We build handling robots and sell them through dealers, who fit the tools and install the cells. They need a floor-mounted six-axis industrial robot arm for heavy castings and car-body parts. Our controller already exists.

1. Carry 180 kg, with its centre of mass up to 200 mm ahead of the tool flange and 150 mm off the flange's axis.
2. Reach 2,702 mm from the swivel axis to the wrist centre.
3. Serve a station directly behind the arm from either side (180° each way), with a positive stop just beyond.
4. Turn at 100°/s or more on the first three axes and 150°/s or more on the wrist axes.
5. Repeat within 0.1 mm.
6. Take tools made to ISO 9409-1-125-6-M10.
7. Bolt to our dealers' plinths: eight M20 anchors at x = -250, -210 and 210 mm with y = ±210, and at x = 250 with y = ±160, measured from the swivel axis with x forward.
8. Run from our controller: 200 V three-phase, 5 kVA, six servo amplifiers.
9. Bring at least 16 signal cores, two 12 mm air lines and a tube for a network cable to the elbow.
10. Weigh no more than 1,300 kg, and be no wider than 750 mm with its cables, without a tool.
11. Work from 0 to 45 °C in dust and coolant: IP54 for the body, IP67 for the wrist.
12. Hold its pose when power fails, and keep its position data through a battery change.
13. We plan 1,500 a year, at a factory cost of €25,000 or less without the controller.

We are a foundry and machine shop. Tooling for any one piece may cost €40,000 at most, and we cannot finish hardened gear teeth in-house.

# The design

**What 180 kg asks at full stretch**

The payload weighs 1,766 N. I set the shoulder 325 mm ahead of the swivel axis and 650 mm above the floor, with a lower arm of 1,150 mm. The forearm runs 300 mm above the elbow axis and 1,225 mm forward to the wrist centre, or 1,261 mm in a straight line. With the lower arm at its forward limit of 76°, reach is 325 + 1,150 sin 76° + 1,261 = 2,702 mm.

The flange is 231 mm beyond the wrist centre. The load's centre can therefore lie 2.83 m from the shoulder and asks 5,000 N m there. I estimate the arm's own weight at another 5,600 N m. About the elbow, the payload asks 1,766 × 1.72 = 3,040 N m, and I estimate 1,300 N m for the arm beyond it.

**Carrying 10,600 N m at the shoulder**

A reducer of sensible price in this size gives 4,900 N m, so a bare drive would have to be more than twice as large. A counterweight 0.6 m behind the shoulder would need 7,100 / (9.81 × 0.6) = 1,200 kg to do a useful share, which breaks the mass limit.

A nitrogen balancer does it with 40 kg. It pushes between a lug on the turning head and a pin 716 mm up the lower arm. At full forward lean it gives 28 kN on a lever of 253 mm, or 7,100 N m. That leaves 3,500 N m. Near 50° of lean the balancer's lever is only about 200 mm, and I estimate that 4,000 N m are left, for a drive rated at 4,400. At 0 °C the gas pushes 7% less, which adds some 360 N m and takes nearly all of that reserve, so its charge must be set for the cold. Its length changes by 228 mm of a 270 mm stroke.

The weak side is behind. Leaning fully back with the forearm also stretched back would ask an estimated 6,200 N m. The controller therefore needs a limit, not in the model yet, that keeps the forearm from tipping back past upright.

**Three large drives**

Swivel, shoulder and elbow share one bought 4.4 kW motor, 28 N m rated and 71 N m at peak, with a brake and an absolute encoder. The reducers are cycloidal and carry their joints on their own bearings.

- Swivel: 32 teeth on 100, then 55:1, makes 172:1. I estimate 2,800 kg m² at full reach. The 8,000 N m peak brings that to 125°/s (2.18 rad/s) in 0.8 s.
- Shoulder: 201:1.
- Elbow: 192:1. The worst load needs 4,340 / 192 = 22.6 N m at rest. Moving, with a fifth lost, the drive is rated 28 × 192 × 0.8 = 4,300 N m, so a long slow lift at the worst offset has no reserve and lies 1% above the rating. It needs a reducer of about 220:1, for 4,900 N m at 109°/s.

**Keeping motors out of the wrist**

Bend and twist motors at the wrist would be simpler to drive. But two of 9.6 kg at 1.23 m add 230 N m to an elbow with none to spare, and cables would have to roll with a wet wrist. So three equal 1.8 kW motors stand behind the elbow casing, 100 mm from the forearm's axis, and drive three concentric shafts. Nothing electric goes beyond the casing.

Roll and bend use the same 1,000 N m reducer. The load asks 1,766 × 0.456 = 805 N m of either, plus the hand's own weight. Twist needs 265 N m and has 618.

Bend is driven by one bevel pair. Twist goes through a bevel pair, three spur gears, a second bevel pair and a 79:1 reducer. The gears' backlash adds up to 0.16/53 + 2 × 0.12/25 + 2 × 0.15/22.5 = 0.026 rad, which is 1.1 minutes of arc after the reducer. The bevels have straight teeth, which we can mill ourselves; lapping them and grinding the spur flanks go to a gear shop.

Nine M10 screws hold each wrist carrier by friction: 9 × 51 kN × 0.1 × 53 mm = 2,430 N m, just above the peak of 2,400. That is too close to slipping with a load on the flange, so the amplifiers hold roll and bend to 2,000 N m, which leaves a factor of 1.2 and costs some acceleration. The tool flange's twelve M8 screws hold 12 × 32 kN × 0.1 × 42 mm = 1,610 N m, so twist is likewise held to 1,300 N m instead of its peak of 1,500. A torque wrench can leave a quarter less preload, and they then slip at 1,820 and 1,210 N m; both joints need further pins or tightening by angle.

**Stopping after more than a full turn**

A fixed block 50 mm wide, met by a 48 mm dog at 290 mm radius, would cost about 10° each way. A lever that swings 25° to each side, between two blocks, lets the dog pass the centre and stops it at about 182.5°.

The lever then stands askew, so the drive's peak puts 8,000 / (0.29 × cos 30°) = 32 kN on the dog. That is 140 to 225 MPa in bending, depending on where along the dog the lever bears. A full-speed run carries ½ × 2,800 × 2.18² = 6.7 kJ. The dog is soft S355, so it bends and is then replaced. But its plastic moment is only 355 × 48³ / 6 = 6.5 kN m, so that run folds it by about 60° and it slips past the lever. It must be thicker, and as that uses up some of the 2.5° beyond 180°, the lever may have to swing further. The dog's size, and the lever and blocks that then take more force, have to be worked out for 6.7 kJ. Shoulder and elbow meet polyurethane buffers 1° past their ranges.

**Castings that suit the pattern budget**

Base, turning head, lower arm and elbow casing are ductile iron, sand-cast hollow. Welded boxes would need long jigged seams at 1,500 a year. Forearm, wrist base, yoke and gear cover are A356, because mass there loads both elbow and shoulder. Die-casting tools for pieces of this size would pass the tooling limit; patterns and core boxes should not.

The process asks for draft, a clear parting on each piece, and extra stock on machined faces. The pilots between motor and reducer at shoulder and elbow are ground, with 0.02 mm of play, so that each input gear runs true.

Gears are case-hardened 16MnCr5; the spur gears are hobbed and the bevels milled. The three long shafts are 42CrMo4. Guards and brackets are laser-cut sheet, bent where needed.

**One harness across three joints**

The swivel motor stands beside the axis, which leaves the middle free for a tube with a 90 mm bore. Between the clamps below and above it, 1,310 mm of loose cores share the swivel's twist. The harness then loops round the shoulder, climbs a rail outside the balancer and crosses near the elbow's axis. It carries 18 user cores, two air lines and a network tube to an outlet on the casing.

The 42 mm trunk bends on an estimated 120 mm at the elbow, less than the four diameters I would like. The elbow bracket must be reshaped to give it 168 mm before the flex test.

A small board in the base is to have sockets for two battery packs, so the new one goes in before the old one comes out. The model lacks the second.

**Building and greasing it**

1. Join base, swivel reducer and head on a stand, where the carrier's screws are reached from below.
2. Fit the shoulder drive, hoist on the lower arm, then add the elbow casing.
3. Build the shafts into the forearm, screw it on and mesh the wrist motors.
4. Slide the wrist base on; its splines enter one after another.
5. Fit yoke, bend drive, twist gears and flange.
6. Fit balancer, guards and harness, grease the arm and set the zeros.

Grease rooms have taper plugs. Grease pumped in at the gear cover passes the side gears, goes on to the twist reducer and leaves at the barrel.

**Check against the brief**

1. Payload: met at rest on every axis (22.6 of 28 N m at the elbow's motor), given the controller's limit on backward lean. Continuous slow lifting is missed at the elbow until its ratio rises, and is then to be tested there and, in the cold, at the shoulder.
2. Reach: met, 2,702 mm.
3. Swivel: met for 180° each way. The positive stop is missed at full speed until the dog is thicker, and is then to be tested.
4. Speed: met, 115 to 125°/s on the main axes and 175 to 265°/s in the wrist.
5. Repeatability: to be tested.
6. Tool flange: met. The bolt circle, the six M10 threads, the 160 mm rim and the 80 mm centre bore fit. The flange is 28 mm thick, because in one of 22 that bore, 8 mm deep, would open the holes of the reducer's screws. At 28 it ends 2 mm clear of them, and the load sits 6 mm further out. There is no inner ring of M10 and pin holes on 92 mm, since the bore would leave only 1 mm of wall beside its threads.
7. Plinth: met, with eight 22 mm holes at the places given.
8. Supply: 200 V and six amplifiers, met; whether 5 kVA covers the duty cycle must be worked out and tested, as the swivel alone peaks at 8,000 × 2.18 = 17 kW.
9. Services: met, with 18 cores; the trunk's flex life is to be tested.
10. Mass: met by estimate. A sum of the pieces comes to about 1,140 kg, so the first arm must be weighed. Width: met, about 660 mm, of which the shoulder motor takes 353 mm on the left.
11. Sealing and temperature: to be tested. The cable tube's top is open into the base and needs a boot first. The yoke's 75 mm bearing is thin: I estimate 12.2 kN in an emergency stop, against about 13 kN static capacity. A wider one has to go in.
12. Battery change: not shown until the second socket is drawn. Power failure: met by six brakes. The large ones are bought to hold 30 N m, a third above the elbow's 22.6, and the small ones 9 N m, against 805 / 120 = 6.7 plus the hand's weight. The model that follows does not yet have the thicker dog or the other changes named here, which must be settled before it is released.
13. Cost: not costed. The balancer, two motor sizes for six axes, one reducer type used twice and sand castings serve it. Tooling is not costed either, and both need quotes before release.

design.py (build123d, millimetres) builds the pieces and their assembly, and ends with product, the parts list, where each made piece names the folder of its shop programs. Its other words: bodies: what moves as one, the first standing still; joins: how the copies of a body hold; joints: a tree, each at 0 in the pose drawn; flexible: thin and springy; stops: copies that meet at the end of a range; loops: pins that close a linkage; couples: gears, screws, belts and cables; followers: pushed along until they touch; order: each copy with the way it comes from, and how far; show: about six seconds of the product at work; stands: false if it is held, hung or bolted down; mounted: what a wall, door or bench holds; pushed: stays until it is moved on; yearly: how many are made in a year; spec: the ratings, loads, sizes and flows of such a product; drives: what moves each axis; tools: tool points with their payload; harnesses: wires and cables with their ends, holds and runs, cut to length. Part 1 of 5:

FILE: design.py
"""Six-axis industrial robot arm with a gas balancer: 180 kg payload, 2702 mm reach."""

import math
from collections import defaultdict
from contextlib import contextmanager
from functools import cache
from typing import NamedTuple

from build123d import *


# Each link is drawn in its own frame: x forward, y to the robot's left, z up.
SHOULDER_X, SHOULDER_Z = 325, 650
ARM_LENGTH = 1150
FOREARM_RISE = 300
FOREARM_LENGTH = 1225
HAND_LENGTH = 231
LEAN = -59
BEND = 90
SHOULDER_RANGE, ELBOW_RANGE = (-60, 76), (-86, 90)

STOCK = 3  # on cast faces that are machined
RIDGE = 6  # the stock at the parting, on such faces that have draft
DRAFT = 1.5
CHAMFER = 0.5
PLAY = 0.04  # between ground faces that slide together
TIGHT = 0.08  # on a shaft that is pressed in
SNUG = 0.02  # on the seat of the one ring of a bearing that is pressed; half of it on a shaft (k5)
EASE = 0.02  # round its other ring, which slides home, and round a dowel's free end
CLAMPING_D = 6  # holes by which large pieces are screwed to the mill's table
RUN_OUT = 11  # the neck behind a spline, where the hob leaves it
SHIM = 0.5  # nominal; each is picked at assembly for its mitre's contact pattern and backlash
OVERRUN = 1  # degrees from the end of a range to its buffer
PITCH = {3: 0.5, 4: 0.7, 5: 0.8, 6: 1, 8: 1.25, 10: 1.5, 12: 1.75, 16: 2}
CLEARANCE = {3: 3.4, 4: 4.5, 5: 5.5, 6: 6.6, 8: 9, 10: 11, 12: 13.5, 16: 17.5}
HEAD_D = {3: 5.5, 4: 7, 5: 8.5, 6: 10, 8: 13, 10: 16, 12: 18, 16: 24}  # ISO 4762
HEAD_KEY = {3: 2.5, 4: 3, 5: 4, 6: 5, 8: 6, 10: 8, 12: 10, 16: 14}
HARD_WASHERS = {8: (8.4, 16, 2), 12: (13, 28, 4)}  # under heads that bear on aluminium: bore, outside, thickness
PLUG_D, PLUG_PITCH, PLUG_LENGTH = 10, 1, 8  # DIN 906 grease plugs
BEARINGS = {"6004": (20, 42, 12), "6804": (20, 32, 7), "6904": (20, 37, 9), "6809": (45, 58, 7), "6909": (45, 68, 12),
            "6814": (70, 90, 10), "6914": (70, 100, 16), "6815": (75, 95, 10), "6824": (120, 150, 16)}  # ISO 15: bore, outside, width
CIRCLIPS = {18: (17, 1.2, 1.3), 42: (39.5, 1.75, 1.85), 45: (42.5, 1.75, 1.85), 68: (65, 2.5, 2.65)}  # DIN 471: groove, thickness, groove width
SNAP_RINGS = {32: (33.2, 1.2, 1.3), 58: (59.8, 1.5, 1.6)}  # flat wire rings for bores, likewise
SHIMS = {20: 28, 25: 35, 45: 55}  # DIN 988: bore and outside


# ---------------------------------------------------------------- Places: z points out of the face named

def up(z, x=0, y=0):
    return Pos(x, y, z)


def down(z, x=0, y=0):
    return Plane((x, y, z), (1, 0, 0), (0, 0, -1)).location


def left(y, x=0, z=0):
    return Plane((x, y, z), (1, 0, 0), (0, 1, 0)).location


def right(y, x=0, z=0):
    return Plane((x, y, z), (1, 0, 0), (0, -1, 0)).location


def fore(x, y=0, z=0):
    return Plane((x, y, z), (0, 1, 0), (1, 0, 0)).location


def aft(x, y=0, z=0):
    return Plane((x, y, z), (0, 1, 0), (-1, 0, 0)).location


def spin(angle):
    return Rot(0, 0, angle)


def polar(r, angle):
    return r * math.cos(math.radians(angle)), r * math.sin(math.radians(angle))


def circle(d, count, start=0):
    return [polar(d / 2, start + 360 * k / count) for k in range(count)]


def triple(d, angles):
    """The same group of points three times round a circle."""
    return [polar(d / 2, post + a) for post in (0, 120, 240) for a in angles]


def grid(w, h, x=0, y=0):
    return [(x + i * w / 2, y + j * h / 2) for i in ((-1, 1) if w else (0,)) for j in ((-1, 1) if h else (0,))]


def on(place, points):
    return [place * Pos(x, y) for x, y in points]


# ---------------------------------------------------------------- Kinds of feature

class Holes(NamedTuple):
    """Drilled, tapped or reamed holes. A blind tapped hole is drilled three pitches deeper."""
    places: list
    d: float
    depth: float
    kind: str = "drill"
    through: bool = False
    fine: float = 0
    drilled: float = 0

    @property
    def pitch(self):
        return self.fine or PITCH[self.d]

    @property
    def drill_depth(self):
        return self.drilled or self.depth + (3 * self.pitch if self.kind == "tap" and not self.through else 0)


class Seat(NamedTuple):
    """A round face or recess. cored: the hole that is there before; above: metal over the face; fit: has a lead-in."""
    places: list
    d: float
    depth: float = 0
    cored: float = 0
    above: float = 0
    fit: bool = False


class LeadIn(NamedTuple):
    """The chamfer at the far mouth of a seat that is bored right through."""
    places: list
    d: float


class Spigot(NamedTuple):
    """What is left standing when a flange, across wide, is faced."""
    places: list
    d: float
    height: float
    across: float


class Flat(NamedTuple):
    """A cast pad, milled flat."""
    places: list
    w: float
    h: float
    above: float = STOCK + 1


class Pocket(NamedTuple):
    places: list
    corners: list
    depth: float


class BackFace(NamedTuple):
    """The far side of a flange, thickness behind the place, faced from its rim in to the diameter d."""
    places: list
    d: float
    thickness: float
    across: float


class Spur(NamedTuple):
    """thinning: half of a mesh's backlash. The flanks are ground after hardening, to ISO 1328 grade 5, for up to 20 m/s."""
    module: float
    teeth: int
    start: float
    end: float
    thinning: float = 0.08
    pressure_angle = 20

    @property
    def step(self):
        return self.module * (self.teeth + 2), self.start, self.end


class Spline(NamedTuple):
    """A side-fitting involute spline."""
    teeth: int
    start: float
    end: float
    module = 1
    pressure_angle = 25

    @property
    def thinning(self):
        return round(EASE + self.teeth / 1000, 2)

    @property
    def bore(self):
        return self.teeth - 1, self.start, self.end

    def step(self, side):
        """The shaft's end, with the length of the neck on that side of the teeth."""
        return self.teeth + 2, self.start - RUN_OUT * (side < 0), self.end + RUN_OUT * (side > 0)

    def neck(self, side):
        return (self.teeth - 3, *((self.end, self.end + RUN_OUT) if side > 0 else (self.start - RUN_OUT, self.start)))


class Turned(NamedTuple):
    """Steps (diameter, from, to) outside and inside; grooves outside and recesses inside likewise; splines on it, and the one broached in it."""
    outside: list
    inside: list = ()
    cuts: list = ()
    grooves: list = ()
    recesses: list = ()
    splines: list = ()
    broached: Spline = None
    keyway: tuple = ()  # width, reach from the axis, from, to


class Mitre(NamedTuple):
    """A straight mitre gear with stub teeth, its apex at the origin and its back toward +z. After hardening each pair is lapped together,
    and stays a pair. The maker's are spiral"""
    module: float
    teeth: int
    width: float
    back: float
    addendum = 0.85
    dedendum = 1.05
    pressure_angle = 20

    @property
    def thinning(self):
        return 0.03 * self.module


class Panel(NamedTuple):
    """A flat of sheet: corners (x, y, radius), holes (diameter, points), tapped holes likewise, windows and flanges."""
    corners: list
    holes: list = ()
    taps: list = ()
    windows: list = ()
    flanges: list = ()


class Flange(NamedTuple):
    """A panel bent up from the edge start-end, which has it on its left; its x runs along that edge."""
    start: tuple
    end: tuple
    angle: float
    panel: Panel


class Sheet(NamedTuple):
    thickness: float
    panel: Panel


class Motor(NamedTuple):
    frame: float
    flange: float
    body: float
    length: float
    pilot: float
    bolt_circle: float
    screw: int
    shaft_d: float
    shaft_length: float
    key: float
    o_ring: float
    stator_d: float
    rotor_d: float

    @property
    def bolts(self):
        return circle(self.bolt_circle, 4, 45)


class Reducer(NamedTuple):
    """A bought cycloidal reducer; z runs from the carrier's output face into it."""
    length: float
    carrier_d: float
    bearing_d: float
    bearing_w: float
    discs: tuple
    bore: float
    post: tuple
    case: list
    case_screw: int
    case_bolts: list
    head_seat: float
    carrier_bolts: dict
    ratio: int
    crank_r: float = 0
    sun_d: float = 0
    dowel_d: int = 0
    dowels: list = ()
    posts: int = 3


def sliding(d):
    """A spigot or shaft end for a bore of d, with play that grows as the sizes' scatter does."""
    return round(d - 0.06 - d / 2000, 2)


def locating(d):
    """A ground pilot of a motor, adapter or reducer for a bore of d (H6/h5). Three in series keep an input gear within 0.03 of its reducer's axis."""
    return d - EASE


def box(x0, x1, y0, y1, r=0):
    return [(x0, y0, r), (x1, y0, r), (x1, y1, r), (x0, y1, r)]


def tab(w, h, r=6):
    return [(0, 0), (w, 0), (w, h, r), (0, h, r)]


def faced(place, d, cored=0, stock=STOCK):
    return Seat([place], d, 0, cored, stock + 1)


def tapped(place, points, d, depth, through=False):
    return Holes(on(place, points), d, depth, "tap", through)


def bolted(place, points, d, depth, sunk=0, washer=False):
    """Clearance holes from the face that the heads or their washers bear on, counterbored where that lies sunk."""
    across = HARD_WASHERS[d][1] + 1 if washer else HEAD_D[d] + (2 if d > 8 else 1)
    bores = [Seat(on(place * up(sunk), points), across, sunk)] if sunk else []
    return [*bores, Holes(on(place, points), CLEARANCE[d], depth, through=True)]


def dowelled(place, points, d):
    return Holes(on(place, points), d, DOWEL_LENGTH[d] / 2, "ream")


def ports(places, depth):
    return Holes(places, PLUG_D, PLUG_LENGTH + 2, "tap", fine=PLUG_PITCH, drilled=depth)


def clip_groove(d, z, side, rings=CIRCLIPS):
    """The groove for a circlip or snap ring that bears on a face at z from that side."""
    root, _, width = rings[d]
    return (root, *sorted((z, z + side * width)))


# ---------------------------------------------------------------- Bought drives

BIG_MOTOR = Motor(frame=180, flange=18, body=172, length=205, pilot=114.3, bolt_circle=200, screw=12,
                  shaft_d=35, shaft_length=46, key=10, o_ring=125, stator_d=164, rotor_d=112)
SMALL_MOTOR = Motor(frame=130, flange=12, body=165, length=210, pilot=110, bolt_circle=145, screw=8,
                    shaft_d=24, shaft_length=32, key=8, o_ring=115, stator_d=108, rotor_d=74)
AIR_GAP, COIL_END, ROTOR_WEB = 0.5, 8, 28  # the coils are wound on single teeth, and so have short ends
HUB_GAP = 5  # from a motor's flange to its pinion
UNDERCUT = 6  # at the end of a pinion's bore
CRANK_D, THROW = 26, 1.5
POST_ANGLES = [13.5 * (k - 2.5) for k in range(6)]

SWIVEL_GEAR = Reducer(length=150, carrier_d=325, bearing_d=365, bearing_w=22, discs=(42, 96), bore=138, post=(95, 158, 29),
                      case=[(410, 8, 44), (450, 44, 96), (385, 96, 142)], case_screw=16, case_bolts=circle(420, 16, 7.5), head_seat=72,
                      carrier_bolts={12: triple(290, range(-25, 26, 10))}, ratio=55, crank_r=108, sun_d=136)
SHOULDER_GEAR = Reducer(length=125, carrier_d=266, bearing_d=292, bearing_w=20, discs=(36, 80), bore=64, post=(55, 128, 28),
                        case=[(304, 8, 32), (356, 32, 66), (304, 66, 115)], case_screw=12, case_bolts=circle(330, 24, 7.5), head_seat=0,
                        carrier_bolts={12: triple(240, POST_ANGLES), 16: triple(180, (-11, 11))}, ratio=201, crank_r=72, sun_d=38)
ELBOW_GEAR = Reducer(length=125, carrier_d=246, bearing_d=272, bearing_w=20, discs=(36, 80), bore=64, post=(55, 118, 28),
                     case=[(280, 8, 55), (325, 55, 85), (284, 85, 115)], case_screw=12, case_bolts=circle(304, 16, 11.25), head_seat=55,
                     carrier_bolts={12: triple(222, POST_ANGLES), 16: triple(168, (-11, 11))}, ratio=192, crank_r=66, sun_d=38)
WRIST_GEAR = Reducer(length=90, carrier_d=124, bearing_d=146, bearing_w=13, discs=(26, 60), bore=72, post=(46, 60, 31),
                     case=[(190, 6, 78), (156, 78, 88)], case_screw=8, case_bolts=circle(172, 12), head_seat=12,
                     carrier_bolts={10: triple(106, (-23, 0, 23))}, ratio=59, dowel_d=10, dowels=circle(106, 1, 60))
TWIST_GEAR = Reducer(length=62, carrier_d=104, bearing_d=124, bearing_w=10, discs=(20, 44), bore=40, post=(34, 50, 21), posts=6,
                     case=[(163, 7, 67), (134, 67, 72)], case_screw=8, case_bolts=grid(152, 112) + grid(116, 146), head_seat=55,
                     carrier_bolts={8: circle(84, 6, -13) + circle(84, 6, 13)}, ratio=79, dowel_d=8, dowels=circle(60, 1, 30))
CARRIER_SUNK = 8  # the rims of these carriers are turned down for the heads
DOWEL_LENGTH = {8: 16, 10: 24}  # a pilot centres each joint, and one pin clocks it
DIAMOND_LAND, DIAMOND_WIDTH = 3, 0.8  # of a diamond pin's head; its width as a share of its diameter
CARRIER_THREAD = 26
CRANK_GEAR_W = 14

# ---------------------------------------------------------------- Cable clamps

BUNDLE_D, TRUNK_D = 48, 42  # the harness below and above the swivel motor's branch
CLAMP_HEIGHT, CLAMP_WIDTH, CLAMP_FOOT = 30, 32, 3
CLAMP_SPAN, CLAMP_SCREW = 78, 5
TIE_HOLE, TIE_SPAN = 5, 30  # pairs of holes in the guards, for the ties of a tool's cables

# ---------------------------------------------------------------- Base

BASE_HALF, BASE_REAR, BASE_FRONT = 250, -450, 290
FOOT_H, BASE_TOP, BOX_TOP, BOX_FRONT = 38, 218, 246, -292
BASE_WALL = 16
SUMP_FLOOR, SUMP_MOUTH, SUMP_SCREWS = (142, 162), 320, circle(346, 12, 15)
SUMP_PILOT, SUMP_SPIGOT = 326, 4
TUBE_D, TUBE_BORE, TUBE_FOOT, TUBE_PILOT = 100, 90, 126, 14
TUBE_SEAL_D, TUBE_SEAL_W = 120, 12  # DIN 3760
HATCH_X = 258
FLOOR_PLATE_Z = 14
ANCHORS = [(x, s * y) for x, y in ((-250, 210), (-210, 210), (210, 210), (250, 160)) for s in (-1, 1)]
BASE_DOWELS = [(-170, -222), (170, -222)]
LEVER_X, LEVER_Z, LEVER_LENGTH, LEVER_H = -412, 254, 168, 30
LEVER_CORNERS = [(-27, -29, 26), (LEVER_LENGTH, -13, 8), (LEVER_LENGTH, 13, 8), (-27, 29, 26)]
LEVER_BORE, LEVER_SPIGOT, LEVER_SWING = 26, 8, 25
LEVER_CUTS = [Seat([up(LEVER_H)], LEVER_BORE, LEVER_H + 0.5, fit=True)]
STOP_BLOCK = (-362, -314, 62, 112)
SADDLE, SADDLE_TOP = box(-372, -308, -164, 164, 10), 251  # the blocks stand on it, and it takes the lever's thrust
SADDLE_UNDER = 216
PANEL_AT = aft(BASE_REAR, 0, 128) * spin(180)
PANEL_SCREWS = [p for x in range(-228, 229, 76) for p in grid(0, 196, x)]
HATCH_AT = fore(HATCH_X, 0, 108)
HATCH_SCREWS = grid(198, 104)
FLOOR_SCREWS = [(x, y) for x in (-438, 238) for y in (-60, 60)]
BASE_PORT = left(254, 0, 166)
SWIVEL_FACE = 314
SWIVEL_AT = down(SWIVEL_FACE) * spin(-15)
BASE_CUTS = [
    Flat([down(0, -80)], 780, 530),
    Flat([down(FLOOR_PLATE_Z, x) for x in (-432, 236)], 80, 190, FLOOR_PLATE_Z),
    faced(up(BASE_TOP), 480, 370),
    Seat([up(BASE_TOP)], SWIVEL_GEAR.case[2][0], 50, 372, fit=True),
    faced(down(SUMP_FLOOR[0]), 380, SUMP_MOUTH - 6),
    Seat([down(SUMP_FLOOR[0])], SUMP_PILOT, SUMP_SPIGOT + 1, SUMP_MOUTH - 6, fit=True),
    faced(up(LEVER_Z, LEVER_X), 72),
    Seat([up(LEVER_Z, LEVER_X)], LEVER_BORE, LEVER_SPIGOT, fit=True),
    Seat(on(up(FOOT_H - 2), ANCHORS), 42, 0, 0, STOCK),
    Holes(on(up(FOOT_H - 2), ANCHORS), 22, FOOT_H - 2, through=True),
    Holes(on(up(FOOT_H), BASE_DOWELS), 20, FOOT_H, "ream", True),
    tapped(SWIVEL_AT * down(SWIVEL_FACE - BASE_TOP), [(x, -y) for x, y in SWIVEL_GEAR.case_bolts], 16, 30),
    tapped(up(LEVER_Z - LEVER_SPIGOT), [(LEVER_X, 0)], 12, 18, True),
    tapped(PANEL_AT, PANEL_SCREWS, 6, 12),
    tapped(HATCH_AT, HATCH_SCREWS, 6, 12),
    tapped(down(FLOOR_PLATE_Z), FLOOR_SCREWS, 6, 10),
    tapped(down(SUMP_FLOOR[0]), SUMP_SCREWS, 6, 10),
    ports([BASE_PORT], 70),
]
LEVER_BUSH = Turned([(LEVER_BORE - 0.1, -LEVER_SPIGOT, LEVER_H + 0.5), (40, LEVER_H + 0.5, LEVER_H + 5)], [(13, -LEVER_SPIGOT, 23), (19, 23, LEVER_H + 5)])

# Connector plate, seen from behind
SOCKET_SPOTS = {"power": (-150, -10), "signal": (-70, -10)}
SOCKET_SCREWS, SOCKET_HALF = (32, 130), 56  # heavy-duty bulkhead housing, size 24B
EARTH_SPOT, NUT_H, LUG_T = (-195, -40), 5.2, 1
USER_SPOT = (0, -45)
USER_SCREWS = 26
AIR_SPOTS = [(-10, 10), (26, 10), (8, 45)]  # two air lines and the fieldbus tube
AIR_PORT_D, AIR_PORT_PITCH = 16.662, 1.337  # ISO 7-1 Rc3/8
BATTERY_SPOT = (140, 0)
BATTERY_COVER_SCREWS = (124, 144)
BOARD_SIZE, BOARD_SCREWS, BOARD_SPOT = (64, 44, 1.6), (54, 34), (0, 30)
PACK_SPOT, PACK_SCREWS = (0, -35), 68
STANDOFF_H, STANDOFF_D = 8, 4.2
CONNECTOR_PLATE = Sheet(4, Panel(
    box(-240, 240, -108, 108, 8),
    holes=[(6.6, [*PANEL_SCREWS, EARTH_SPOT]), (24, [USER_SPOT]), (20, AIR_SPOTS)],
    taps=[(4, [p for spot in SOCKET_SPOTS.values() for p in grid(*SOCKET_SCREWS, *spot)] + grid(*BATTERY_COVER_SCREWS, *BATTERY_SPOT)),
          (3, grid(USER_SCREWS, USER_SCREWS, *USER_SPOT))],
    windows=[*(box(x - 18, x + 18, y - SOCKET_HALF, y + SOCKET_HALF, 3) for x, y in SOCKET_SPOTS.values()),
             box(BATTERY_SPOT[0] - 52, BATTERY_SPOT[0] + 52, -62, 62, 6)]))
BATTERY_COVER = Sheet(3, Panel(box(-70, 70, -80, 80, 8), [(4.5, grid(*BATTERY_COVER_SCREWS)), (STANDOFF_D, grid(*BOARD_SCREWS, *BOARD_SPOT))],
                               [(3, grid(PACK_SCREWS, 0, *PACK_SPOT))]))
FRONT_COVER = Sheet(3, Panel(box(-110, 110, -63, 63, 12), [(6.6, HATCH_SCREWS)]))
SUMP_COVER = Sheet(16, Panel([(*p, 40) for p in circle(372, 12, 15)], [(6.6, SUMP_SCREWS), (TUBE_D + 6, [(0, 0)])]))  # on liquid gasket
SUMP_COVER_CUTS = [Spigot([up(SUMP_COVER.thickness - SUMP_SPIGOT)], SUMP_PILOT - 0.1, SUMP_SPIGOT, 376),
                   Seat([up(SUMP_COVER.thickness)], TUBE_SEAL_D, TUBE_SEAL_W, TUBE_D + 4, fit=True)]
FLOOR_CLAMP_X = -225
# The floor plate fills the drum's mouth and keeps the harness's loop off the foundation; the loop glides on its liner
LINER_SCREWS = grid(376, 180)
FLOOR_EDGE = [(250, 85, 8), (207, 85, 8), *((*polar(231, a), 160) for a in range(36, 124, 29)), (-163, 154, 8), (-300, 154, 8), (-300, 85, 8), (-448, 85, 8)]
FLOOR_PLATE = Sheet(5, Panel([*FLOOR_EDGE, *((x, -y, r) for x, y, r in reversed(FLOOR_EDGE))],
                             [(6.6, FLOOR_SCREWS)], [(CLAMP_SCREW, grid(0, CLAMP_SPAN, FLOOR_CLAMP_X) + LINER_SCREWS)]))
LINER_EDGE = [(218, 40, 8), (207, 85, 8), *FLOOR_EDGE[2:6], (-163, 154, 8), (-204, 100, 8)]
GLIDE_LINER = Sheet(3, Panel([*LINER_EDGE, *((x, -y, r) for x, y, r in reversed(LINER_EDGE))], [(6, LINER_SCREWS)]))

# ---------------------------------------------------------------- Turning head

HEAD_UNDER, DISH_Z, RIM_Z, DECK_Z, PEDESTAL_Z = 317, 348, 380, 400, 465
HEAD_REAR, HEAD_STEP, HEAD_HALF, HEAD_LIP = -272, -240, 252, -275
HEAD_PLAN = [(HEAD_REAR + 2, 215, 30), (HEAD_REAR + 2, -80, 90), (HEAD_STEP + 2, -165, 60), (HEAD_STEP + 2, -250, 14), (-150, -250, 40), (-70, -272, 250),
             (120, -272, 120), (165, -250, 30), (255, -250, 20), (262, -98, 20), (400, -92, 20), (400, 118, 20), (290, 135, 40), (250, 250, 24), (-235, 250, 24)]
SWIVEL_PINION_TEETH, CENTRE_TEETH = Spur(2.5, 32, 112, 138), Spur(2.5, 100, 0, 22)
SWIVEL_MOTOR_ANGLE = 195
SWIVEL_MOTOR_XY = polar(CENTRE_TEETH.module * (SWIVEL_PINION_TEETH.teeth + CENTRE_TEETH.teeth) / 2, SWIVEL_MOTOR_ANGLE)
CENTRE_GEAR_Z, CENTRE_BEARING_Z = 328, 356
CENTRE_BOLTS = circle(150, 6)
TUBE_BOLTS = circle(122, 4, 45)
CHEEK_IN, CHEEK_OUT, CHEEK_R, COLLAR_OUT = 72, 128, 178, 166
SHOULDER_FACE = 100
SHOULDER_AT = right(SHOULDER_FACE, SHOULDER_X, SHOULDER_Z)
ADAPTER_D, ADAPTER_T = 282, 20
ADAPTER_SPIGOT, ADAPTER_CORED = 100, 88  # its seat is ground in one clamping with the reducer's
ADAPTER_BOLTS = triple(260, (46, 74))
RIB_IN, RIB_WEB = 135, 212
HEAD_JOINTS = (112, 146)  # where the inner and the outer core meet, on the cheek and on the rib
RIB_SIDE = [(-236, 340), (300, 340), (300, 822), (150, 806, 300), (-150, 628, 500), (-236, 545, 130)]
RIB_PLAN = [(-250, RIB_IN), (320, RIB_IN), (320, 160), (170, 236, 150), (-120, 250, 190), (-250, 160)]
RIB_POCKET = [(-120, 354, 16), (118, 354, 16), (118, 752, 24), (-120, 612, 30)]
# cored from below, with their tops
HEAD_HOLLOWS = [([(-214, 150, 6), (-135, 150, 8), (-135, 216, 8), (-214, 168, 6)], 590),
                ([(133, 149, 8), (167, 149, 8), (167, 89, 8), (280, 89, 8), (278, 130, 20), (258, 174, 20), (172, 212, 30), (133, 221, 8)], 482)]
RIB_ROOF = [(-230, 520), (-120, 626), (-120, 700), (-230, 700)]  # the rear hollow's top follows the crest
RIB_HOLLOW = [(134, 470), (205, 470), (205, 510, 20), (160, 590, 60), (160, 710, 60), (222, 797, 8), (134, 772, 8)]
RIB_WINDOW = (50, 470, 84)  # the shoulder motor's cables pass here
PIVOT_X, PIVOT_Z, PIVOT_R = 399, 393, 72
PIN_FACE, PIN_D, PIN_DEPTH = -100, 50, 56
PAD_Z = 345
PAD_SPOTS = [right(-HEAD_HALF - 2, x, PAD_Z) for x in (-194, 207)] + [left(HEAD_HALF + 2, x, PAD_Z) for x in (-180, 195)]
PAD_SCREWS = grid(50, 0)
SIDE_GUARD_SCREWS = [(10, 362), (90, 362)]
STRAP_AT = aft(HEAD_STEP - 2, -198, 352) * spin(180)
SHELF_AT = aft(HEAD_REAR - 2, -8, 356) * spin(180)
STRAP_SCREWS = grid(20, 0)
SCREEN_AT = up(DECK_Z, 64, -118)
SCREEN_SCREWS = grid(0, 40)
HEAD_CLAMP_AT = right(RIB_IN - 6, -172, 535) * spin(90)
DOG_AT = down(332, 290)
DOG_D, DOG_DEPTH, DOG_FREE, DOG_ROOF, DOG_RECESS = 48, 52, 76, 10, 92
DOG_TOP = DOG_AT * down(-DOG_DEPTH - DOG_ROOF)
STOP_DOG = Turned([(sliding(DOG_D), -DOG_DEPTH, DOG_FREE)], cuts=[tapped(down(-DOG_DEPTH), [(0, 0)], 8, 18)])
GAUGE_LUG, GAUGE_LUG_Z, GAUGE_AT = box(HEAD_REAR + 3, -215, 84, 164, 8), 303, aft(HEAD_REAR + 2, 150, 326)  # for the swivel's zero gauge
HEAD_PORTS = [up(DECK_Z, 95, 60)]
HEAD_DRAINS = on(up(DISH_Z), [(205, -190), (205, -60), (205, 40), (0, -198), (-185, -190), (-185, 85)])
RIB_HOLES = on(right(RIB_WEB), [(-80, 500), (-80, 580), (85, 560), (85, 680)])
# the casting stands on these two feet while it is milled; the tall one is then cut down
RIB_FOOT, CREST_FOOT, CREST_FOOT_H = left(HEAD_HALF + 2, 20, 655), up(804, 150, 184), 24
SHOULDER_PILOTS = [Seat([right(CHEEK_IN + 22, SHOULDER_X, SHOULDER_Z)], SHOULDER_GEAR.carrier_d, 6, ADAPTER_CORED, fit=True),
                   Seat([SHOULDER_AT], ADAPTER_SPIGOT, CHEEK_OUT - SHOULDER_FACE + STOCK + 1, ADAPTER_CORED, fit=True)]
HEAD_CUTS = [
    faced(down(SWIVEL_FACE - 4), 372, 250),
    Seat([down(SWIVEL_FACE - 4)], SWIVEL_GEAR.carrier_d, 4, 250, fit=True),
    Seat([down(CENTRE_BEARING_Z)], BEARINGS["6824"][1] + PLAY, BEARINGS["6824"][2], 104, fit=True),
    Seat([down(CENTRE_BEARING_Z + BEARINGS["6824"][2])], 138, 2, 104),  # clears the inner ring
    faced(DOG_AT, DOG_RECESS - 14, 36),
    Seat([DOG_AT], DOG_D, DOG_DEPTH, fit=True),
    faced(up(DECK_Z), 146, 86),
    Seat([up(DECK_Z)], TUBE_D, TUBE_PILOT, 86, fit=True),
    Flat([up(PEDESTAL_Z, *SWIVEL_MOTOR_XY)], 200, 200),
    Seat([up(PEDESTAL_Z, *SWIVEL_MOTOR_XY)], BIG_MOTOR.pilot, 8, 100, fit=True),
    faced(right(CHEEK_IN, SHOULDER_X, SHOULDER_Z), 364, 296),
    Seat([right(CHEEK_IN, SHOULDER_X, SHOULDER_Z)], 310, 16, 300),
    Seat([right(CHEEK_IN + 16, SHOULDER_X, SHOULDER_Z)], 310, 6, ADAPTER_CORED),
    *SHOULDER_PILOTS,
    faced(right(PIN_FACE, PIVOT_X, PIVOT_Z), 120, 36),
    Seat([right(PIN_FACE, PIVOT_X, PIVOT_Z)], PIN_D, PIN_DEPTH + 2, 38, fit=True),
    Flat(PAD_SPOTS, 96, 60),
    faced(RIB_FOOT, 56),
    Flat([CREST_FOOT], 30, 90, CREST_FOOT_H + 1),
    faced(left(CHEEK_OUT, SHOULDER_X, SHOULDER_Z), ADAPTER_D + 3, ADAPTER_CORED),
    LeadIn([left(CHEEK_OUT, SHOULDER_X, SHOULDER_Z)], ADAPTER_SPIGOT),
    tapped(SWIVEL_AT, SWIVEL_GEAR.carrier_bolts[12], 12, 23),
    *bolted(DOG_TOP, [(0, 0)], 8, DOG_ROOF),
    tapped(GAUGE_AT, [(0, 0)], 8, 15),
    tapped(up(DECK_Z), TUBE_BOLTS, 6, 12),
    tapped(SCREEN_AT, SCREEN_SCREWS, 6, 12),
    tapped(up(PEDESTAL_Z, *SWIVEL_MOTOR_XY), BIG_MOTOR.bolts, 12, 20),
    *bolted(left(CHEEK_OUT - 13, SHOULDER_X, SHOULDER_Z), SHOULDER_GEAR.carrier_bolts[12], 12, 15, 13),
    *bolted(left(CHEEK_OUT - 17, SHOULDER_X, SHOULDER_Z), SHOULDER_GEAR.carrier_bolts[16], 16, 11, 17),
    tapped(left(CHEEK_OUT, SHOULDER_X, SHOULDER_Z), ADAPTER_BOLTS, 10, CHEEK_OUT - SHOULDER_FACE + 7, True),
    *(tapped(spot, PAD_SCREWS, 8, 14) for spot in PAD_SPOTS),
    tapped(right(HEAD_LIP), SIDE_GUARD_SCREWS, 6, 12),
    tapped(STRAP_AT, STRAP_SCREWS, 6, 12),
    tapped(SHELF_AT, STRAP_SCREWS, 6, 12),
    tapped(HEAD_CLAMP_AT, grid(CLAMP_SPAN, 0), CLAMP_SCREW, 10),
    ports(HEAD_PORTS, 46),
    Holes(HEAD_DRAINS, CLAMPING_D, DISH_Z - HEAD_UNDER),
    Holes(RIB_HOLES, CLAMPING_D, HEAD_HALF - RIB_WEB),
]


def motor_pinion(motor, hub_d, teeth):
    """A pinion on a motor's keyed shaft, held by a screw through its middle; z runs from the motor's flange.
    The keyway is slotted, and ends in an undercut where the tool runs out and its chips break off."""
    reach, floor = motor.shaft_d / 2 + 3.3, motor.shaft_length
    return Turned([(hub_d, HUB_GAP, teeth.start), teeth.step], [(motor.shaft_d, HUB_GAP, floor), (9, floor, teeth.end - 9), (14, teeth.end - 9, teeth.end)],
                  recesses=[(motor.shaft_d + 9, floor - UNDERCUT, floor)], keyway=(motor.key, reach, HUB_GAP, floor - UNDERCUT / 2))


SWIVEL_PINION = motor_pinion(BIG_MOTOR, 58, SWIVEL_PINION_TEETH)
CENTRE_GEAR = Turned([CENTRE_TEETH.step, (128, 22, 28), (120 + SNUG, 28, 43)], [(124, 0, 4), (106, 4, 43)],
                     [*bolted(up(13), CENTRE_BOLTS, 8, 13, 9), Holes(on(up(22), circle(200, 3, 30)), CLAMPING_D, 22)])
CABLE_TUBE = Turned([(sliding(TUBE_D), TUBE_FOOT - DECK_Z, -TUBE_PILOT), (TUBE_D - PLAY, -TUBE_PILOT, 0), (138, 0, 6)],
                    [(TUBE_BORE, TUBE_FOOT - DECK_Z, 6)], bolted(up(6), TUBE_BOLTS, 6, 6))
MOTOR_ADAPTER = Turned([(locating(ADAPTER_SPIGOT), -6, 0), (ADAPTER_D, 0, ADAPTER_T)], [(68, -6, 3), (80, 3, 15), (BIG_MOTOR.pilot, 15, ADAPTER_T)],
                       [*bolted(up(9), ADAPTER_BOLTS, 10, 9, 11), tapped(up(ADAPTER_T), BIG_MOTOR.bolts, 12, ADAPTER_T, True),
                        Holes(on(up(ADAPTER_T), circle(260, 3)), CLAMPING_D, ADAPTER_T)])
PAD_COVER = Sheet(3, Panel(box(-42, 42, -17, 17, 12), [(9, PAD_SCREWS)]))
GUARD_CLAMP = (218, 472, 42)  # x, z and the cable's slope
SIDE_GUARD = Sheet(5, Panel(
    [(-15, 350, 6), (110, 350, 6), (146, 372, 20), (243, 408, 10), (272, 450, 10), (200, 528, 10), (160, 478, 30), (60, 467, 40), (-15, 436, 12)],
    [(6.6, SIDE_GUARD_SCREWS)],
    [(CLAMP_SCREW, [(GUARD_CLAMP[0] + x, GUARD_CLAMP[1] + y) for x, y in circle(CLAMP_SPAN, 2, GUARD_CLAMP[2] + 90)])]))
CABLE_STRAP = Sheet(4, Panel([(-20, -14, 4), (20, -14, 4), (20, 50), (-20, 50)], [(6.6, STRAP_SCREWS), (TIE_HOLE, grid(20, 0, 0, 20))],
                             flanges=[Flange((-20, 50), (20, 50), -90, Panel(tab(40, 62)))]))
REAR_SHELF = Sheet(6, Panel([(-22, -14, 5), (22, -14, 5), (22, 56), (-22, 56)], [(6.6, STRAP_SCREWS)], flanges=[
    Flange((-22, 56), (22, 56), 90, Panel([(0, 0), (44, 0), (44, 89, 10), (-126, 89, 10), (-126, 6, 10), (0, 6, 3)],
                                          [(TIE_HOLE, grid(110, TIE_SPAN, -41, 48))]))]))
CABLE_SCREEN = Sheet(4, Panel([(-42, -88), (16, -88, 6), (16, 34, 6), (-42, 34)], [(6.6, SCREEN_SCREWS)], flanges=[
    Flange((-42, -88), (-42, 34), 90, Panel(box(0, 122, 0, 122), flanges=[Flange((0, 122), (122, 122), 50, Panel(tab(122, 42)))]))]))

# ---------------------------------------------------------------- Lower arm and balancer

ARM_PARTING, ARM_INNER, INNER_FULLNESS = 10, 102, 3.4
ARM_FOOT_FACE, ARM_TOP_FACE, ELBOW_FACE = 34, 45, -38
# along the arm, rear edge, front edge, outer face, fullness of the section
ARM_ROWS = [(0, -186, 186, -82, 6), (60, -182, 180, -82, 6), (160, -160, 152, -82, 5), (280, -140, 135, -82, 4.2), (560, -130, 127, -82, 4),
            (716, -126, 126, -86, 3.8), (830, -131, 126, -108, 3.2), (930, -144, 130, -128, 2.8), (1020, -160, 152, -118, 2.8),
            (1100, -174, 173, -99, 3.1), (ARM_LENGTH, -176, 176, -95, 3.2)]
# the cored room: along, rear, front, outer, inner
ARM_ROOM = [(110, -150, 146, -68, 18), (192, -136, 128, -68, 18), (230, -132, 126, -70, 38), (300, -125, 121, -70, 88), (520, -117, 115, -70, 88),
            (716, -113, 113, -73, 23), (830, -113, 110, -93, 15), (930, -121, 106, -112, 8), (968, -116, 104, -108, -10), (1008, -76, 70, -100, -44)]
ARM_RELIEF = [(1400, ARM_TOP_FACE + STOCK), (1015, ARM_TOP_FACE + STOCK, 20), (965, 22, 40), (730, 30, 300), (515, 112), (515, 200), (1400, 200)]
CORE_HOLES = (335, 475)
CORE_PLUG_D, CORE_PLUG_Y = 70, 100
UPPER_PIVOT = 716
FOOT_SEAT, POCKET_FLOOR = -52, -74
HEADS_FLOOR = ELBOW_FACE + ELBOW_GEAR.head_seat - ELBOW_GEAR.case_screw - 3  # 3 beyond the heads of the elbow reducer's screws, which turn in the dome
LENS = [(67, -19, 50), (*polar(127, -44), 8.5), (*polar(126, -14), 118), (*polar(126, 14), 118), (*polar(127, 44), 8.5), (67, 19, 50)]
DOME_AT = right(POCKET_FLOOR, 0, ARM_LENGTH) * spin(-90)
DOME_POCKETS = [DOME_AT * spin(a) * up(STOCK) for a in (0, 120, 240)]
DOME_BOSSES = [right(-66, x, ARM_LENGTH + z) for x, z in ((-149, 60), (149, 60), (-155, -62))]
ARM_PAD = right(-106, 74, 818)
DOME_PORT_R, DOME_PORT_ANGLE = 106, 216
ARM_PORTS = [right(-102, 0, ARM_LENGTH) * Pos(*polar(DOME_PORT_R, DOME_PORT_ANGLE)), right(-83, -110, -28), right(-83, 110, -28)]
GREASE_WAY = left(ELBOW_FACE - 6, 0, ARM_LENGTH) * spin(-DOME_PORT_ANGLE) * Pos(76, 0)  # under the carrier, from the port to its bore
# Two ears on the arm's foot carry buffers, which meet the head's balancer lug just past each end of the shoulder's range
BUFFER_D, BUFFER_H, BUFFER_STUD, BUFFER_THREAD = 50, 15, 10, 16
BUFFER_SEATS = [right(ARM_PARTING) * spin(lean) * Pos(PIVOT_X - SHOULDER_X, PIVOT_Z - SHOULDER_Z) * spin(flank) * aft(PIVOT_R + BUFFER_H) * spin(outward)
                for lean, flank, outward in ((SHOULDER_RANGE[0] - OVERRUN, 153, 0), (SHOULDER_RANGE[1] + OVERRUN, 59, 180))]
EAR_SIDE, EAR_W = [(-46, 0), (30, 0, 4), (30, -44, 20), (-24, -112), (-22, -50)], 52
# Two sleeved pins in the elbow casing sweep a track round the dome, and each meets a block in it just past one end of the elbow's range
STOP_R, STOP_ANGLES, STOP_TRACK = 207, (8, 124), (180, 240, 22)
STOP_PIN_D, STOP_PIN_DEPTH, SLEEVE = 30, 38, (32, 46, 19)
STOP_PIN = Turned([(STOP_PIN_D + 0.05, -STOP_PIN_DEPTH, 0), (SLEEVE[0], 0, SLEEVE[2]), (38, SLEEVE[2], SLEEVE[2] + 3)])
STOP_BLOCKS = [left(ARM_PARTING, 0, ARM_LENGTH) * spin(-pin - limit - side * OVERRUN) * Pos(STOP_R, -side * (SLEEVE[1] / 2 + 20))
               for pin, limit, side in zip(STOP_ANGLES, ELBOW_RANGE, (-1, 1))]
ARM_CUTS = [
    faced(left(ARM_FOOT_FACE), 384, 296),
    Seat([left(ARM_FOOT_FACE)], SHOULDER_GEAR.case[2][0], 52, 290, fit=True),
    faced(left(ARM_TOP_FACE, 0, ARM_LENGTH), 436, 324),
    Seat([left(ARM_TOP_FACE, 0, ARM_LENGTH)], 330, ARM_TOP_FACE - HEADS_FLOOR, 320),
    Seat([left(-28, 0, ARM_LENGTH)], 286, 4, 238),
    Seat([left(-32, 0, ARM_LENGTH)], ELBOW_GEAR.carrier_d, 6, 100, fit=True),
    Flat([GREASE_WAY], 80, 22, 6),
    Seat([left(CORE_PLUG_Y, 0, z) for z in CORE_HOLES], CORE_PLUG_D, 11, 58, 4),
    faced(right(PIN_FACE, 0, UPPER_PIVOT), 124, 36),
    Seat([right(PIN_FACE, 0, UPPER_PIVOT)], PIN_D, PIN_DEPTH + 2, 38, fit=True),
    Pocket(DOME_POCKETS, LENS, STOCK),
    *bolted(right(FOOT_SEAT), SHOULDER_GEAR.case_bolts, 12, ARM_FOOT_FACE - FOOT_SEAT, 31),
    *(hole for d, points in ELBOW_GEAR.carrier_bolts.items() for hole in bolted(DOME_AT, points, d, ELBOW_FACE - POCKET_FLOOR)),
    Holes(DOME_BOSSES, 8, 14, "tap"),
    Holes(BUFFER_SEATS, BUFFER_STUD, BUFFER_THREAD + 3, "tap"),
    ports(ARM_PORTS, 66),
]
BALANCER_Y, EYE_D, EYE_W = -143, 146, 76
BARREL_D, ROD_D, SHROUD_D = 95, 45, 108
BARREL_END, GLAND = 602, 25  # from the upper eye
SHROUD_FLOOR, SHROUD_END, PISTON_AT = 122, 400, 417  # from the lower eye; it would bottom 6 degrees after the shoulder's buffer is met
NEEDLE, NEEDLE_SHOULDER = (50, 58, 22), 13.5  # HK5022-RS, each with its seal outward
THRUST_WASHER, THRUST_SUNK = (52, 78, 2), 1.75  # ISO 6525
NIPPLE_AT = aft(1 - EYE_D / 2)  # DIN 71412; it feeds the room between an eye's two cups
PIN_END, PIN_BOLTS = 81.5, circle(30, 4, 45)
BALANCER_PIN = Turned([(PIN_D + TIGHT, -PIN_DEPTH, 0), (70, 0, 4.5), (PIN_D - PLAY, 4.5, PIN_END)], cuts=[tapped(up(PIN_END), PIN_BOLTS, 8, 18)])
PIN_CAP = Turned([(126, 0, 12)], cuts=bolted(up(4), PIN_BOLTS, 8, 4, 8))
RAIL_STAND = 29
RAIL_SPACER = Turned([(126, 0, 8), (70, 8, RAIL_STAND)], cuts=bolted(up(RAIL_STAND), PIN_BOLTS, 8, RAIL_STAND))
RAIL_CLAMPS = (36, -374)  # along the arm from the pin
CABLE_RAIL = Sheet(8, Panel([(-50, -440, 10), (50, -440, 10), (50, -330, 10), (36, -300, 20), (36, -10, 20), (50, 14, 10), (50, 58, 10),
                             (-50, 58, 10), (-50, 14, 10), (-36, -10, 20), (-36, -300, 20), (-50, -330, 10)],
                            [(9, PIN_BOLTS)], [(CLAMP_SCREW, [p for z in RAIL_CLAMPS for p in grid(CLAMP_SPAN, 0, 0, z)])]))

# ---------------------------------------------------------------- Elbow casing and forearm

CASING_IN, CASING_FLOOR, CASING_OUT, CASING_R, NECK_OUT = 47, 93, 120, 176, 212
ELBOW_AT = left(ELBOW_FACE)
MOTOR_FACE, CASING_FRONT, FOREARM_FLANGE_D, FOREARM_SPIGOT = 187, 312, 250, 150
WRIST_MODULE, WRIST_CENTRES, WHEEL_W = 2, 100, 16
WHEEL_TEETH = {axis: Spur(WRIST_MODULE, teeth, 0, WHEEL_W) for axis, teeth in (("twist", 53), ("bend", 67), ("roll", 67))}
MOTOR_ANGLES = {"twist": 45, "bend": 135, "roll": 217}  # about the forearm, from its left
MOTOR_SPOTS = {axis: polar(WRIST_CENTRES, a) for axis, a in MOTOR_ANGLES.items()}
MOTOR_SEATS = [aft(MOTOR_FACE, y, FOREARM_RISE + z) for y, z in MOTOR_SPOTS.values()]
WHEEL_X = {"twist": 216, "bend": 242, "roll": 271}
SHAFT_D = {"twist": 20, "bend": 45, "roll": 70}
SPLINE_TEETH = {"twist": 16, "bend": 40, "roll": 66}
# Each shaft is located by its rear bearing and steadied by a floating one in front: size and place
REAR_BEARINGS = {"twist": ("6804", 247), "bend": ("6809", 273), "roll": ("6914", 304)}
FRONT_BEARINGS = {"twist": ("6804", 1031), "bend": ("6809", 899), "roll": ("6814", 856)}
FOREARM_BOLTS, FOREARM_DOWEL = circle(220, 12, 15), circle(220, 1)
NECK_SIDE = [(20, -172, 40), (170, -90, 160), (290, 50, 120), (304, 170, 100), (304, 345, 30), (200, 345, 30), (200, 190, 50), (20, 160, 40)]
NECK_ROOM = [(180, -48, 8), (272, 58, 90), (286, 180, 20), (205, 180, 10), (136, 150, 8), (192, 70, 120)]
NECK_PARTING = CASING_IN + 10  # the mould is parted at y = 0 round the gear case, and steps up to here round drum and neck
NECK_PLUGS = [right(CASING_IN + 3, 232, 112), left(NECK_OUT - 1, 226, 146)]  # over the two prints of the neck's core
LUG_TOP, LUG_X, LUG_SPAN = 453, (250, 286), 120
SHELF_Z, SHELF_X = 200, -102
# Seen along the forearm; tops and bottoms fall away from the parting
GEAR_CASE = [(0, 128), (-125, 124, 54), (-125, 42, 50), (-100, 8, 14), (-134, -30, 50), (-134, -114, 54), (0, -118),
             (104, -100, 90), (104, 14, 14), (125, 40, 50), (125, 124, 54)]
GEAR_CASE_WALL = 12  # at its rear
MOTOR_PLATE = [(0, 139), (-139, 136, 14), (-139, 16, 20), (-148, 0, 20), (-148, -128, 14), (0, -132), (2, -130), (2, -1), (139, 3, 14), (139, 136, 14)]

BRACKET_SCREWS = [(-122, 99), (-74, 99), (-74, 64)]
OUTLET_AT = up(348, 250, 172)
OUTLET_SCREWS = grid(40, 0)
CASING_PORTS = [right(-128, 258, FOREARM_RISE + 74), right(-136, 258, FOREARM_RISE - 64)]
SIDE_LUG = right(-142, 290, FOREARM_RISE + 14)
ELBOW_PORT = aft(-CASING_R - 3, 86)
STOP_SEATS = on(right(CASING_IN), [polar(STOP_R, a) for a in STOP_ANGLES])
CASING_HOLES = on(left(112), [(-106, 160), (-80, 182), (-80, -171)]) + on(fore(298), [(y, LUG_TOP - 7) for y in (-42, 0, 42)])
ELBOW_PILOTS = [Seat([right(CASING_IN)], ELBOW_GEAR.case[2][0], 32, 270, fit=True),
                Seat([right(CASING_FLOOR + 2)], ADAPTER_SPIGOT, CASING_OUT - CASING_FLOOR + 2, ADAPTER_CORED, fit=True)]
CASING_CUTS = [
    faced(right(CASING_IN), 362, 270),
    faced(right(CASING_FLOOR + 2), ADAPTER_SPIGOT + 12, ADAPTER_CORED),
    *ELBOW_PILOTS,
    Seat(NECK_PLUGS, CORE_PLUG_D, 11, 58, 2),
    Seat(STOP_SEATS, 50, 0, 0, STOCK + 1),
    Seat(STOP_SEATS, STOP_PIN_D, STOP_PIN_DEPTH + 2, fit=True),
    faced(left(CASING_OUT), ADAPTER_D + 3, ADAPTER_CORED),
    LeadIn([left(CASING_OUT)], ADAPTER_SPIGOT),
    faced(fore(CASING_FRONT, 0, FOREARM_RISE), FOREARM_FLANGE_D + 8, 138, RIDGE),
    Seat([fore(CASING_FRONT, 0, FOREARM_RISE)], FOREARM_SPIGOT, 18, 138, fit=True),
    Flat(MOTOR_SEATS, 166, 166),
    Seat(MOTOR_SEATS, SMALL_MOTOR.pilot, 7, 76, fit=True),
    Seat(MOTOR_SEATS[:1], 108, 50, 100),  # room for the large twist pinion
    # lugs, shelf and outlet's seat lose their draft to the flank of an end mill
    Pocket([fore(LUG_X[1] + 14, 0, LUG_TOP)], box(-86, 86, 0, 24, 10), LUG_X[1] - LUG_X[0] + 28),
    Pocket([right(CASING_IN, SHELF_X, SHELF_Z)], box(-56, 56, 0, 24, 10), 67),
    Pocket([OUTLET_AT * left(17)], box(-45, 45, -24, 0, 10), 42),
    tapped(right(CASING_IN), ELBOW_GEAR.case_bolts, 12, 23),
    tapped(left(CASING_OUT), ADAPTER_BOLTS, 10, 27, True),
    tapped(fore(CASING_FRONT, 0, FOREARM_RISE), FOREARM_BOLTS, 12, 19),
    dowelled(fore(CASING_FRONT, 0, FOREARM_RISE), FOREARM_DOWEL, 10),
    *(tapped(seat, SMALL_MOTOR.bolts, 8, 15) for seat in MOTOR_SEATS),
    tapped(up(LUG_TOP), [p for x in LUG_X for p in grid(0, LUG_SPAN, x)], 8, 14),
    tapped(up(SHELF_Z), BRACKET_SCREWS, 8, 14),
    tapped(OUTLET_AT, OUTLET_SCREWS, 6, 11),
    tapped(SIDE_LUG, [(0, 0)], 8, 15),
    ports(CASING_PORTS, 26),
    ports([ELBOW_PORT], 44),
    Holes(CASING_HOLES, CLAMPING_D, 64),
]
PINION_TEETH = {axis: Spur(WRIST_MODULE, 2 * WRIST_CENTRES // WRIST_MODULE - WHEEL_TEETH[axis].teeth, x - MOTOR_FACE - 1, x - MOTOR_FACE + WHEEL_W + 1)
                for axis, x in WHEEL_X.items()}
PINIONS = {axis: motor_pinion(SMALL_MOTOR, 42, teeth) for axis, teeth in PINION_TEETH.items()}


def wheel(axis, hub_d):
    """A gear on its shaft's spline; its hub centres on the bearing seat and holds the inner ring against the shoulder."""
    spline, end = Spline(SPLINE_TEETH[axis], 0, WHEEL_W), REAR_BEARINGS[axis][1] - WHEEL_X[axis]
    return Turned([WHEEL_TEETH[axis].step, (hub_d, WHEEL_W, end)], [spline.bore, (SHAFT_D[axis] + PLAY, WHEEL_W, end)], broached=spline)


WHEELS = {"twist": wheel("twist", 25), "bend": wheel("bend", 50), "roll": wheel("roll", 78)}

FOREARM_D, FOREARM_WALL, COLLAR_D, FOREARM_END, FOREARM_FLANGE_T = 152, 12, 196, 925, 20
REAR_BEARING_X, BEARING_KEEPERS = REAR_BEARINGS["roll"][1], circle(116, 3)
FRONT_SEAL, FRONT_SEAL_X = (70, 100, 10), 868  # DIN 3760
COLLAR_PORTS = [Rot(a, 0, 0) * up(COLLAR_D / 2 + 1, 897) for a in (-15, 165)]
PLATE_PADS, PLATE_Z = (500, 700), 86
COLLAR_BOSS = right(-84, 852)
PLATE_SCREWS = [p for x in PLATE_PADS for p in grid(30, 0, x)]
FOREARM_CUTS = [
    faced(aft(REAR_BEARING_X), 164, 80, RIDGE),
    Seat([aft(REAR_BEARING_X)], BEARINGS["6914"][1] + EASE, BEARINGS["6914"][2], 84, fit=True),
    Spigot([aft(CASING_FRONT)], sliding(FOREARM_SPIGOT), CASING_FRONT - REAR_BEARING_X, FOREARM_FLANGE_D + 10),
    BackFace([aft(CASING_FRONT)], 188, FOREARM_FLANGE_T, FOREARM_FLANGE_D + 4),
    faced(fore(FOREARM_END), COLLAR_D + 8, 100, RIDGE),
    Seat([fore(FOREARM_END)], WRIST_GEAR.case[1][0], 20, 100, fit=True),
    Seat([fore(FRONT_SEAL_X + FRONT_SEAL[2])], *FRONT_SEAL[1:], 76, fit=True),
    Seat([fore(FRONT_SEAL_X)], BEARINGS["6814"][1] + EASE, 14, 76, fit=True),
    Holes(on(aft(CASING_FRONT), FOREARM_BOLTS), CLEARANCE[12], FOREARM_FLANGE_T + 2, through=True),
    Holes(on(aft(CASING_FRONT), FOREARM_DOWEL), 10 + EASE, 14, "ream"),
    tapped(fore(FOREARM_END), WRIST_GEAR.case_bolts, 8, 18),
    tapped(up(PLATE_Z), PLATE_SCREWS, 8, 14),
    tapped(COLLAR_BOSS, [(0, 0)], 8, 12),
    tapped(aft(REAR_BEARING_X), BEARING_KEEPERS, 5, 12),
    ports(COLLAR_PORTS, 37),
]


def drive_shaft(axis, stock, rear, front, engaged, bore=0, carries=None):
    """A shaft with a spline at each end; z is the distance ahead of the elbow. A tube carries the next shaft's two bearings."""
    d, teeth, x = SHAFT_D[axis], SPLINE_TEETH[axis], WHEEL_X[axis]
    tail, nose = Spline(teeth, rear, x + WHEEL_W), Spline(teeth, front - engaged, front)
    (rear_size, rear_x), (front_size, front_x) = REAR_BEARINGS[axis], FRONT_BEARINGS[axis]
    shoulder, seat_end, (nose_d, neck, _) = rear_x + BEARINGS[rear_size][2], front_x + BEARINGS[front_size][2] + 1, nose.step(-1)
    ahead = [(sliding(d), seat_end, neck), nose.step(-1)] if axis == "roll" else [(nose_d, seat_end, front)]  # the roll shaft has a seal's track
    shaft = Turned([tail.step(1), (d + SNUG / 2, tail.end + RUN_OUT, shoulder), (stock, shoulder, front_x), (d + SNUG / 2, front_x, seat_end), *ahead],
                   grooves=[clip_groove(nose_d, x, -1), tail.neck(1), nose.neck(-1)], splines=[tail, nose])
    if not carries:
        return shaft
    (size, located), floating = REAR_BEARINGS[carries], FRONT_BEARINGS[carries][1] - 2
    _, seat, width = BEARINGS[size]
    return shaft._replace(inside=[(seat + EASE, rear, located + width), (bore, located + width, floating), (seat + EASE, floating, front)],
                          recesses=[clip_groove(seat, located, -1, SNAP_RINGS)])


# As the wrist slides on, the front splines enter one after the other, the innermost first, and the reducer's pilot last
SHAFTS = {"twist": drive_shaft("twist", 24, 211, 1120, 26),
          "bend": drive_shaft("bend", 48, 236, 1039, 22, 29, "twist"),
          "roll": drive_shaft("roll", 76, 264, 907, 18, 55, "bend")}

FOREARM_PLATE = Sheet(3, Panel([(460, -18, 6), (740, -18, 6), (740, 34), (460, 34)], [(9, PLATE_SCREWS)], flanges=[
    Flange((460, 34), (740, 34), 90, Panel(tab(280, 110), [(7, grid(250, 60, 140, 62))]))]))
BOX_AT = right(MOTOR_SPOTS["bend"][0] - SMALL_MOTOR.frame / 2, 132, FOREARM_RISE + MOTOR_SPOTS["bend"][1])
BOX_SCREWS = grid(0, 44)
BOX_REAR = Panel([(0, 0), (184, 0), (184, 82, 20), (160, 133, 12), (38, 133, 12), (0, 40, 20)], windows=[box(52, 138, 20, 112, 10)])
BOX_SIDE = Panel(box(0, 184, 0, 164), windows=[box(48, 138, 18, 132, 10)], flanges=[Flange((0, 164), (184, 164), -90, BOX_REAR)])
BOX_STAY = Panel([(0, 0), (110, 0), (110, 84), (-74, 84), (-74, 66), (0, 50)], flanges=[Flange((-74, 84), (110, 84), -90, BOX_SIDE)])
MOTOR_BOX = Sheet(4, Panel([(-17, -60), (12, -60, 5), (12, 50, 5), (-17, 50)], [(6.6, BOX_SCREWS)], flanges=[Flange((-17, -60), (-17, 50), 90, BOX_STAY)]))
SHELF_CLAMP = (-134, -40)
ELBOW_CLAMP = (52, 18)  # on the bracket's hanging tab
BRACKET_TAB = Panel(tab(104, 38, 8), taps=[(CLAMP_SCREW, grid(CLAMP_SPAN, 0, *ELBOW_CLAMP))])
BRACKET_SLOPE = Panel([(0, 0), (104, 0), (104, 20), (0, 88), (0, 108), (-104, 108), (-104, 88), (0, 20)],
                      flanges=[Flange((-104, 108), (0, 108), -45, BRACKET_TAB)])
BRACKET_GUARD = Panel([(0, 0), (270, 0), (276, 56, 20), (238, 112, 12), (68, 112, 12), (2, 50, 12)],
                      [(TIE_HOLE, grid(TIE_SPAN, 0, 84, 84) + grid(TIE_SPAN, 0, 214, 84) + grid(TIE_SPAN, 0, 100, 24) + grid(0, TIE_SPAN, 22, 36))])
ELBOW_BRACKET = Sheet(5, Panel([(-184, -126), (-164, -126), (-164, -134), (-60, -134), (-60, 144, 8), (-184, 144)],
                               [(9, BRACKET_SCREWS)], [(CLAMP_SCREW, grid(CLAMP_SPAN, 0, *SHELF_CLAMP))],
                               flanges=[Flange((-60, -134), (-164, -134), -45, BRACKET_SLOPE), Flange((-184, -126), (-184, 144), 90, BRACKET_GUARD)]))
OUTLET_USER, OUTLET_AIR = (26, 40), [(24, 82), (60, 82), (66, 44)]
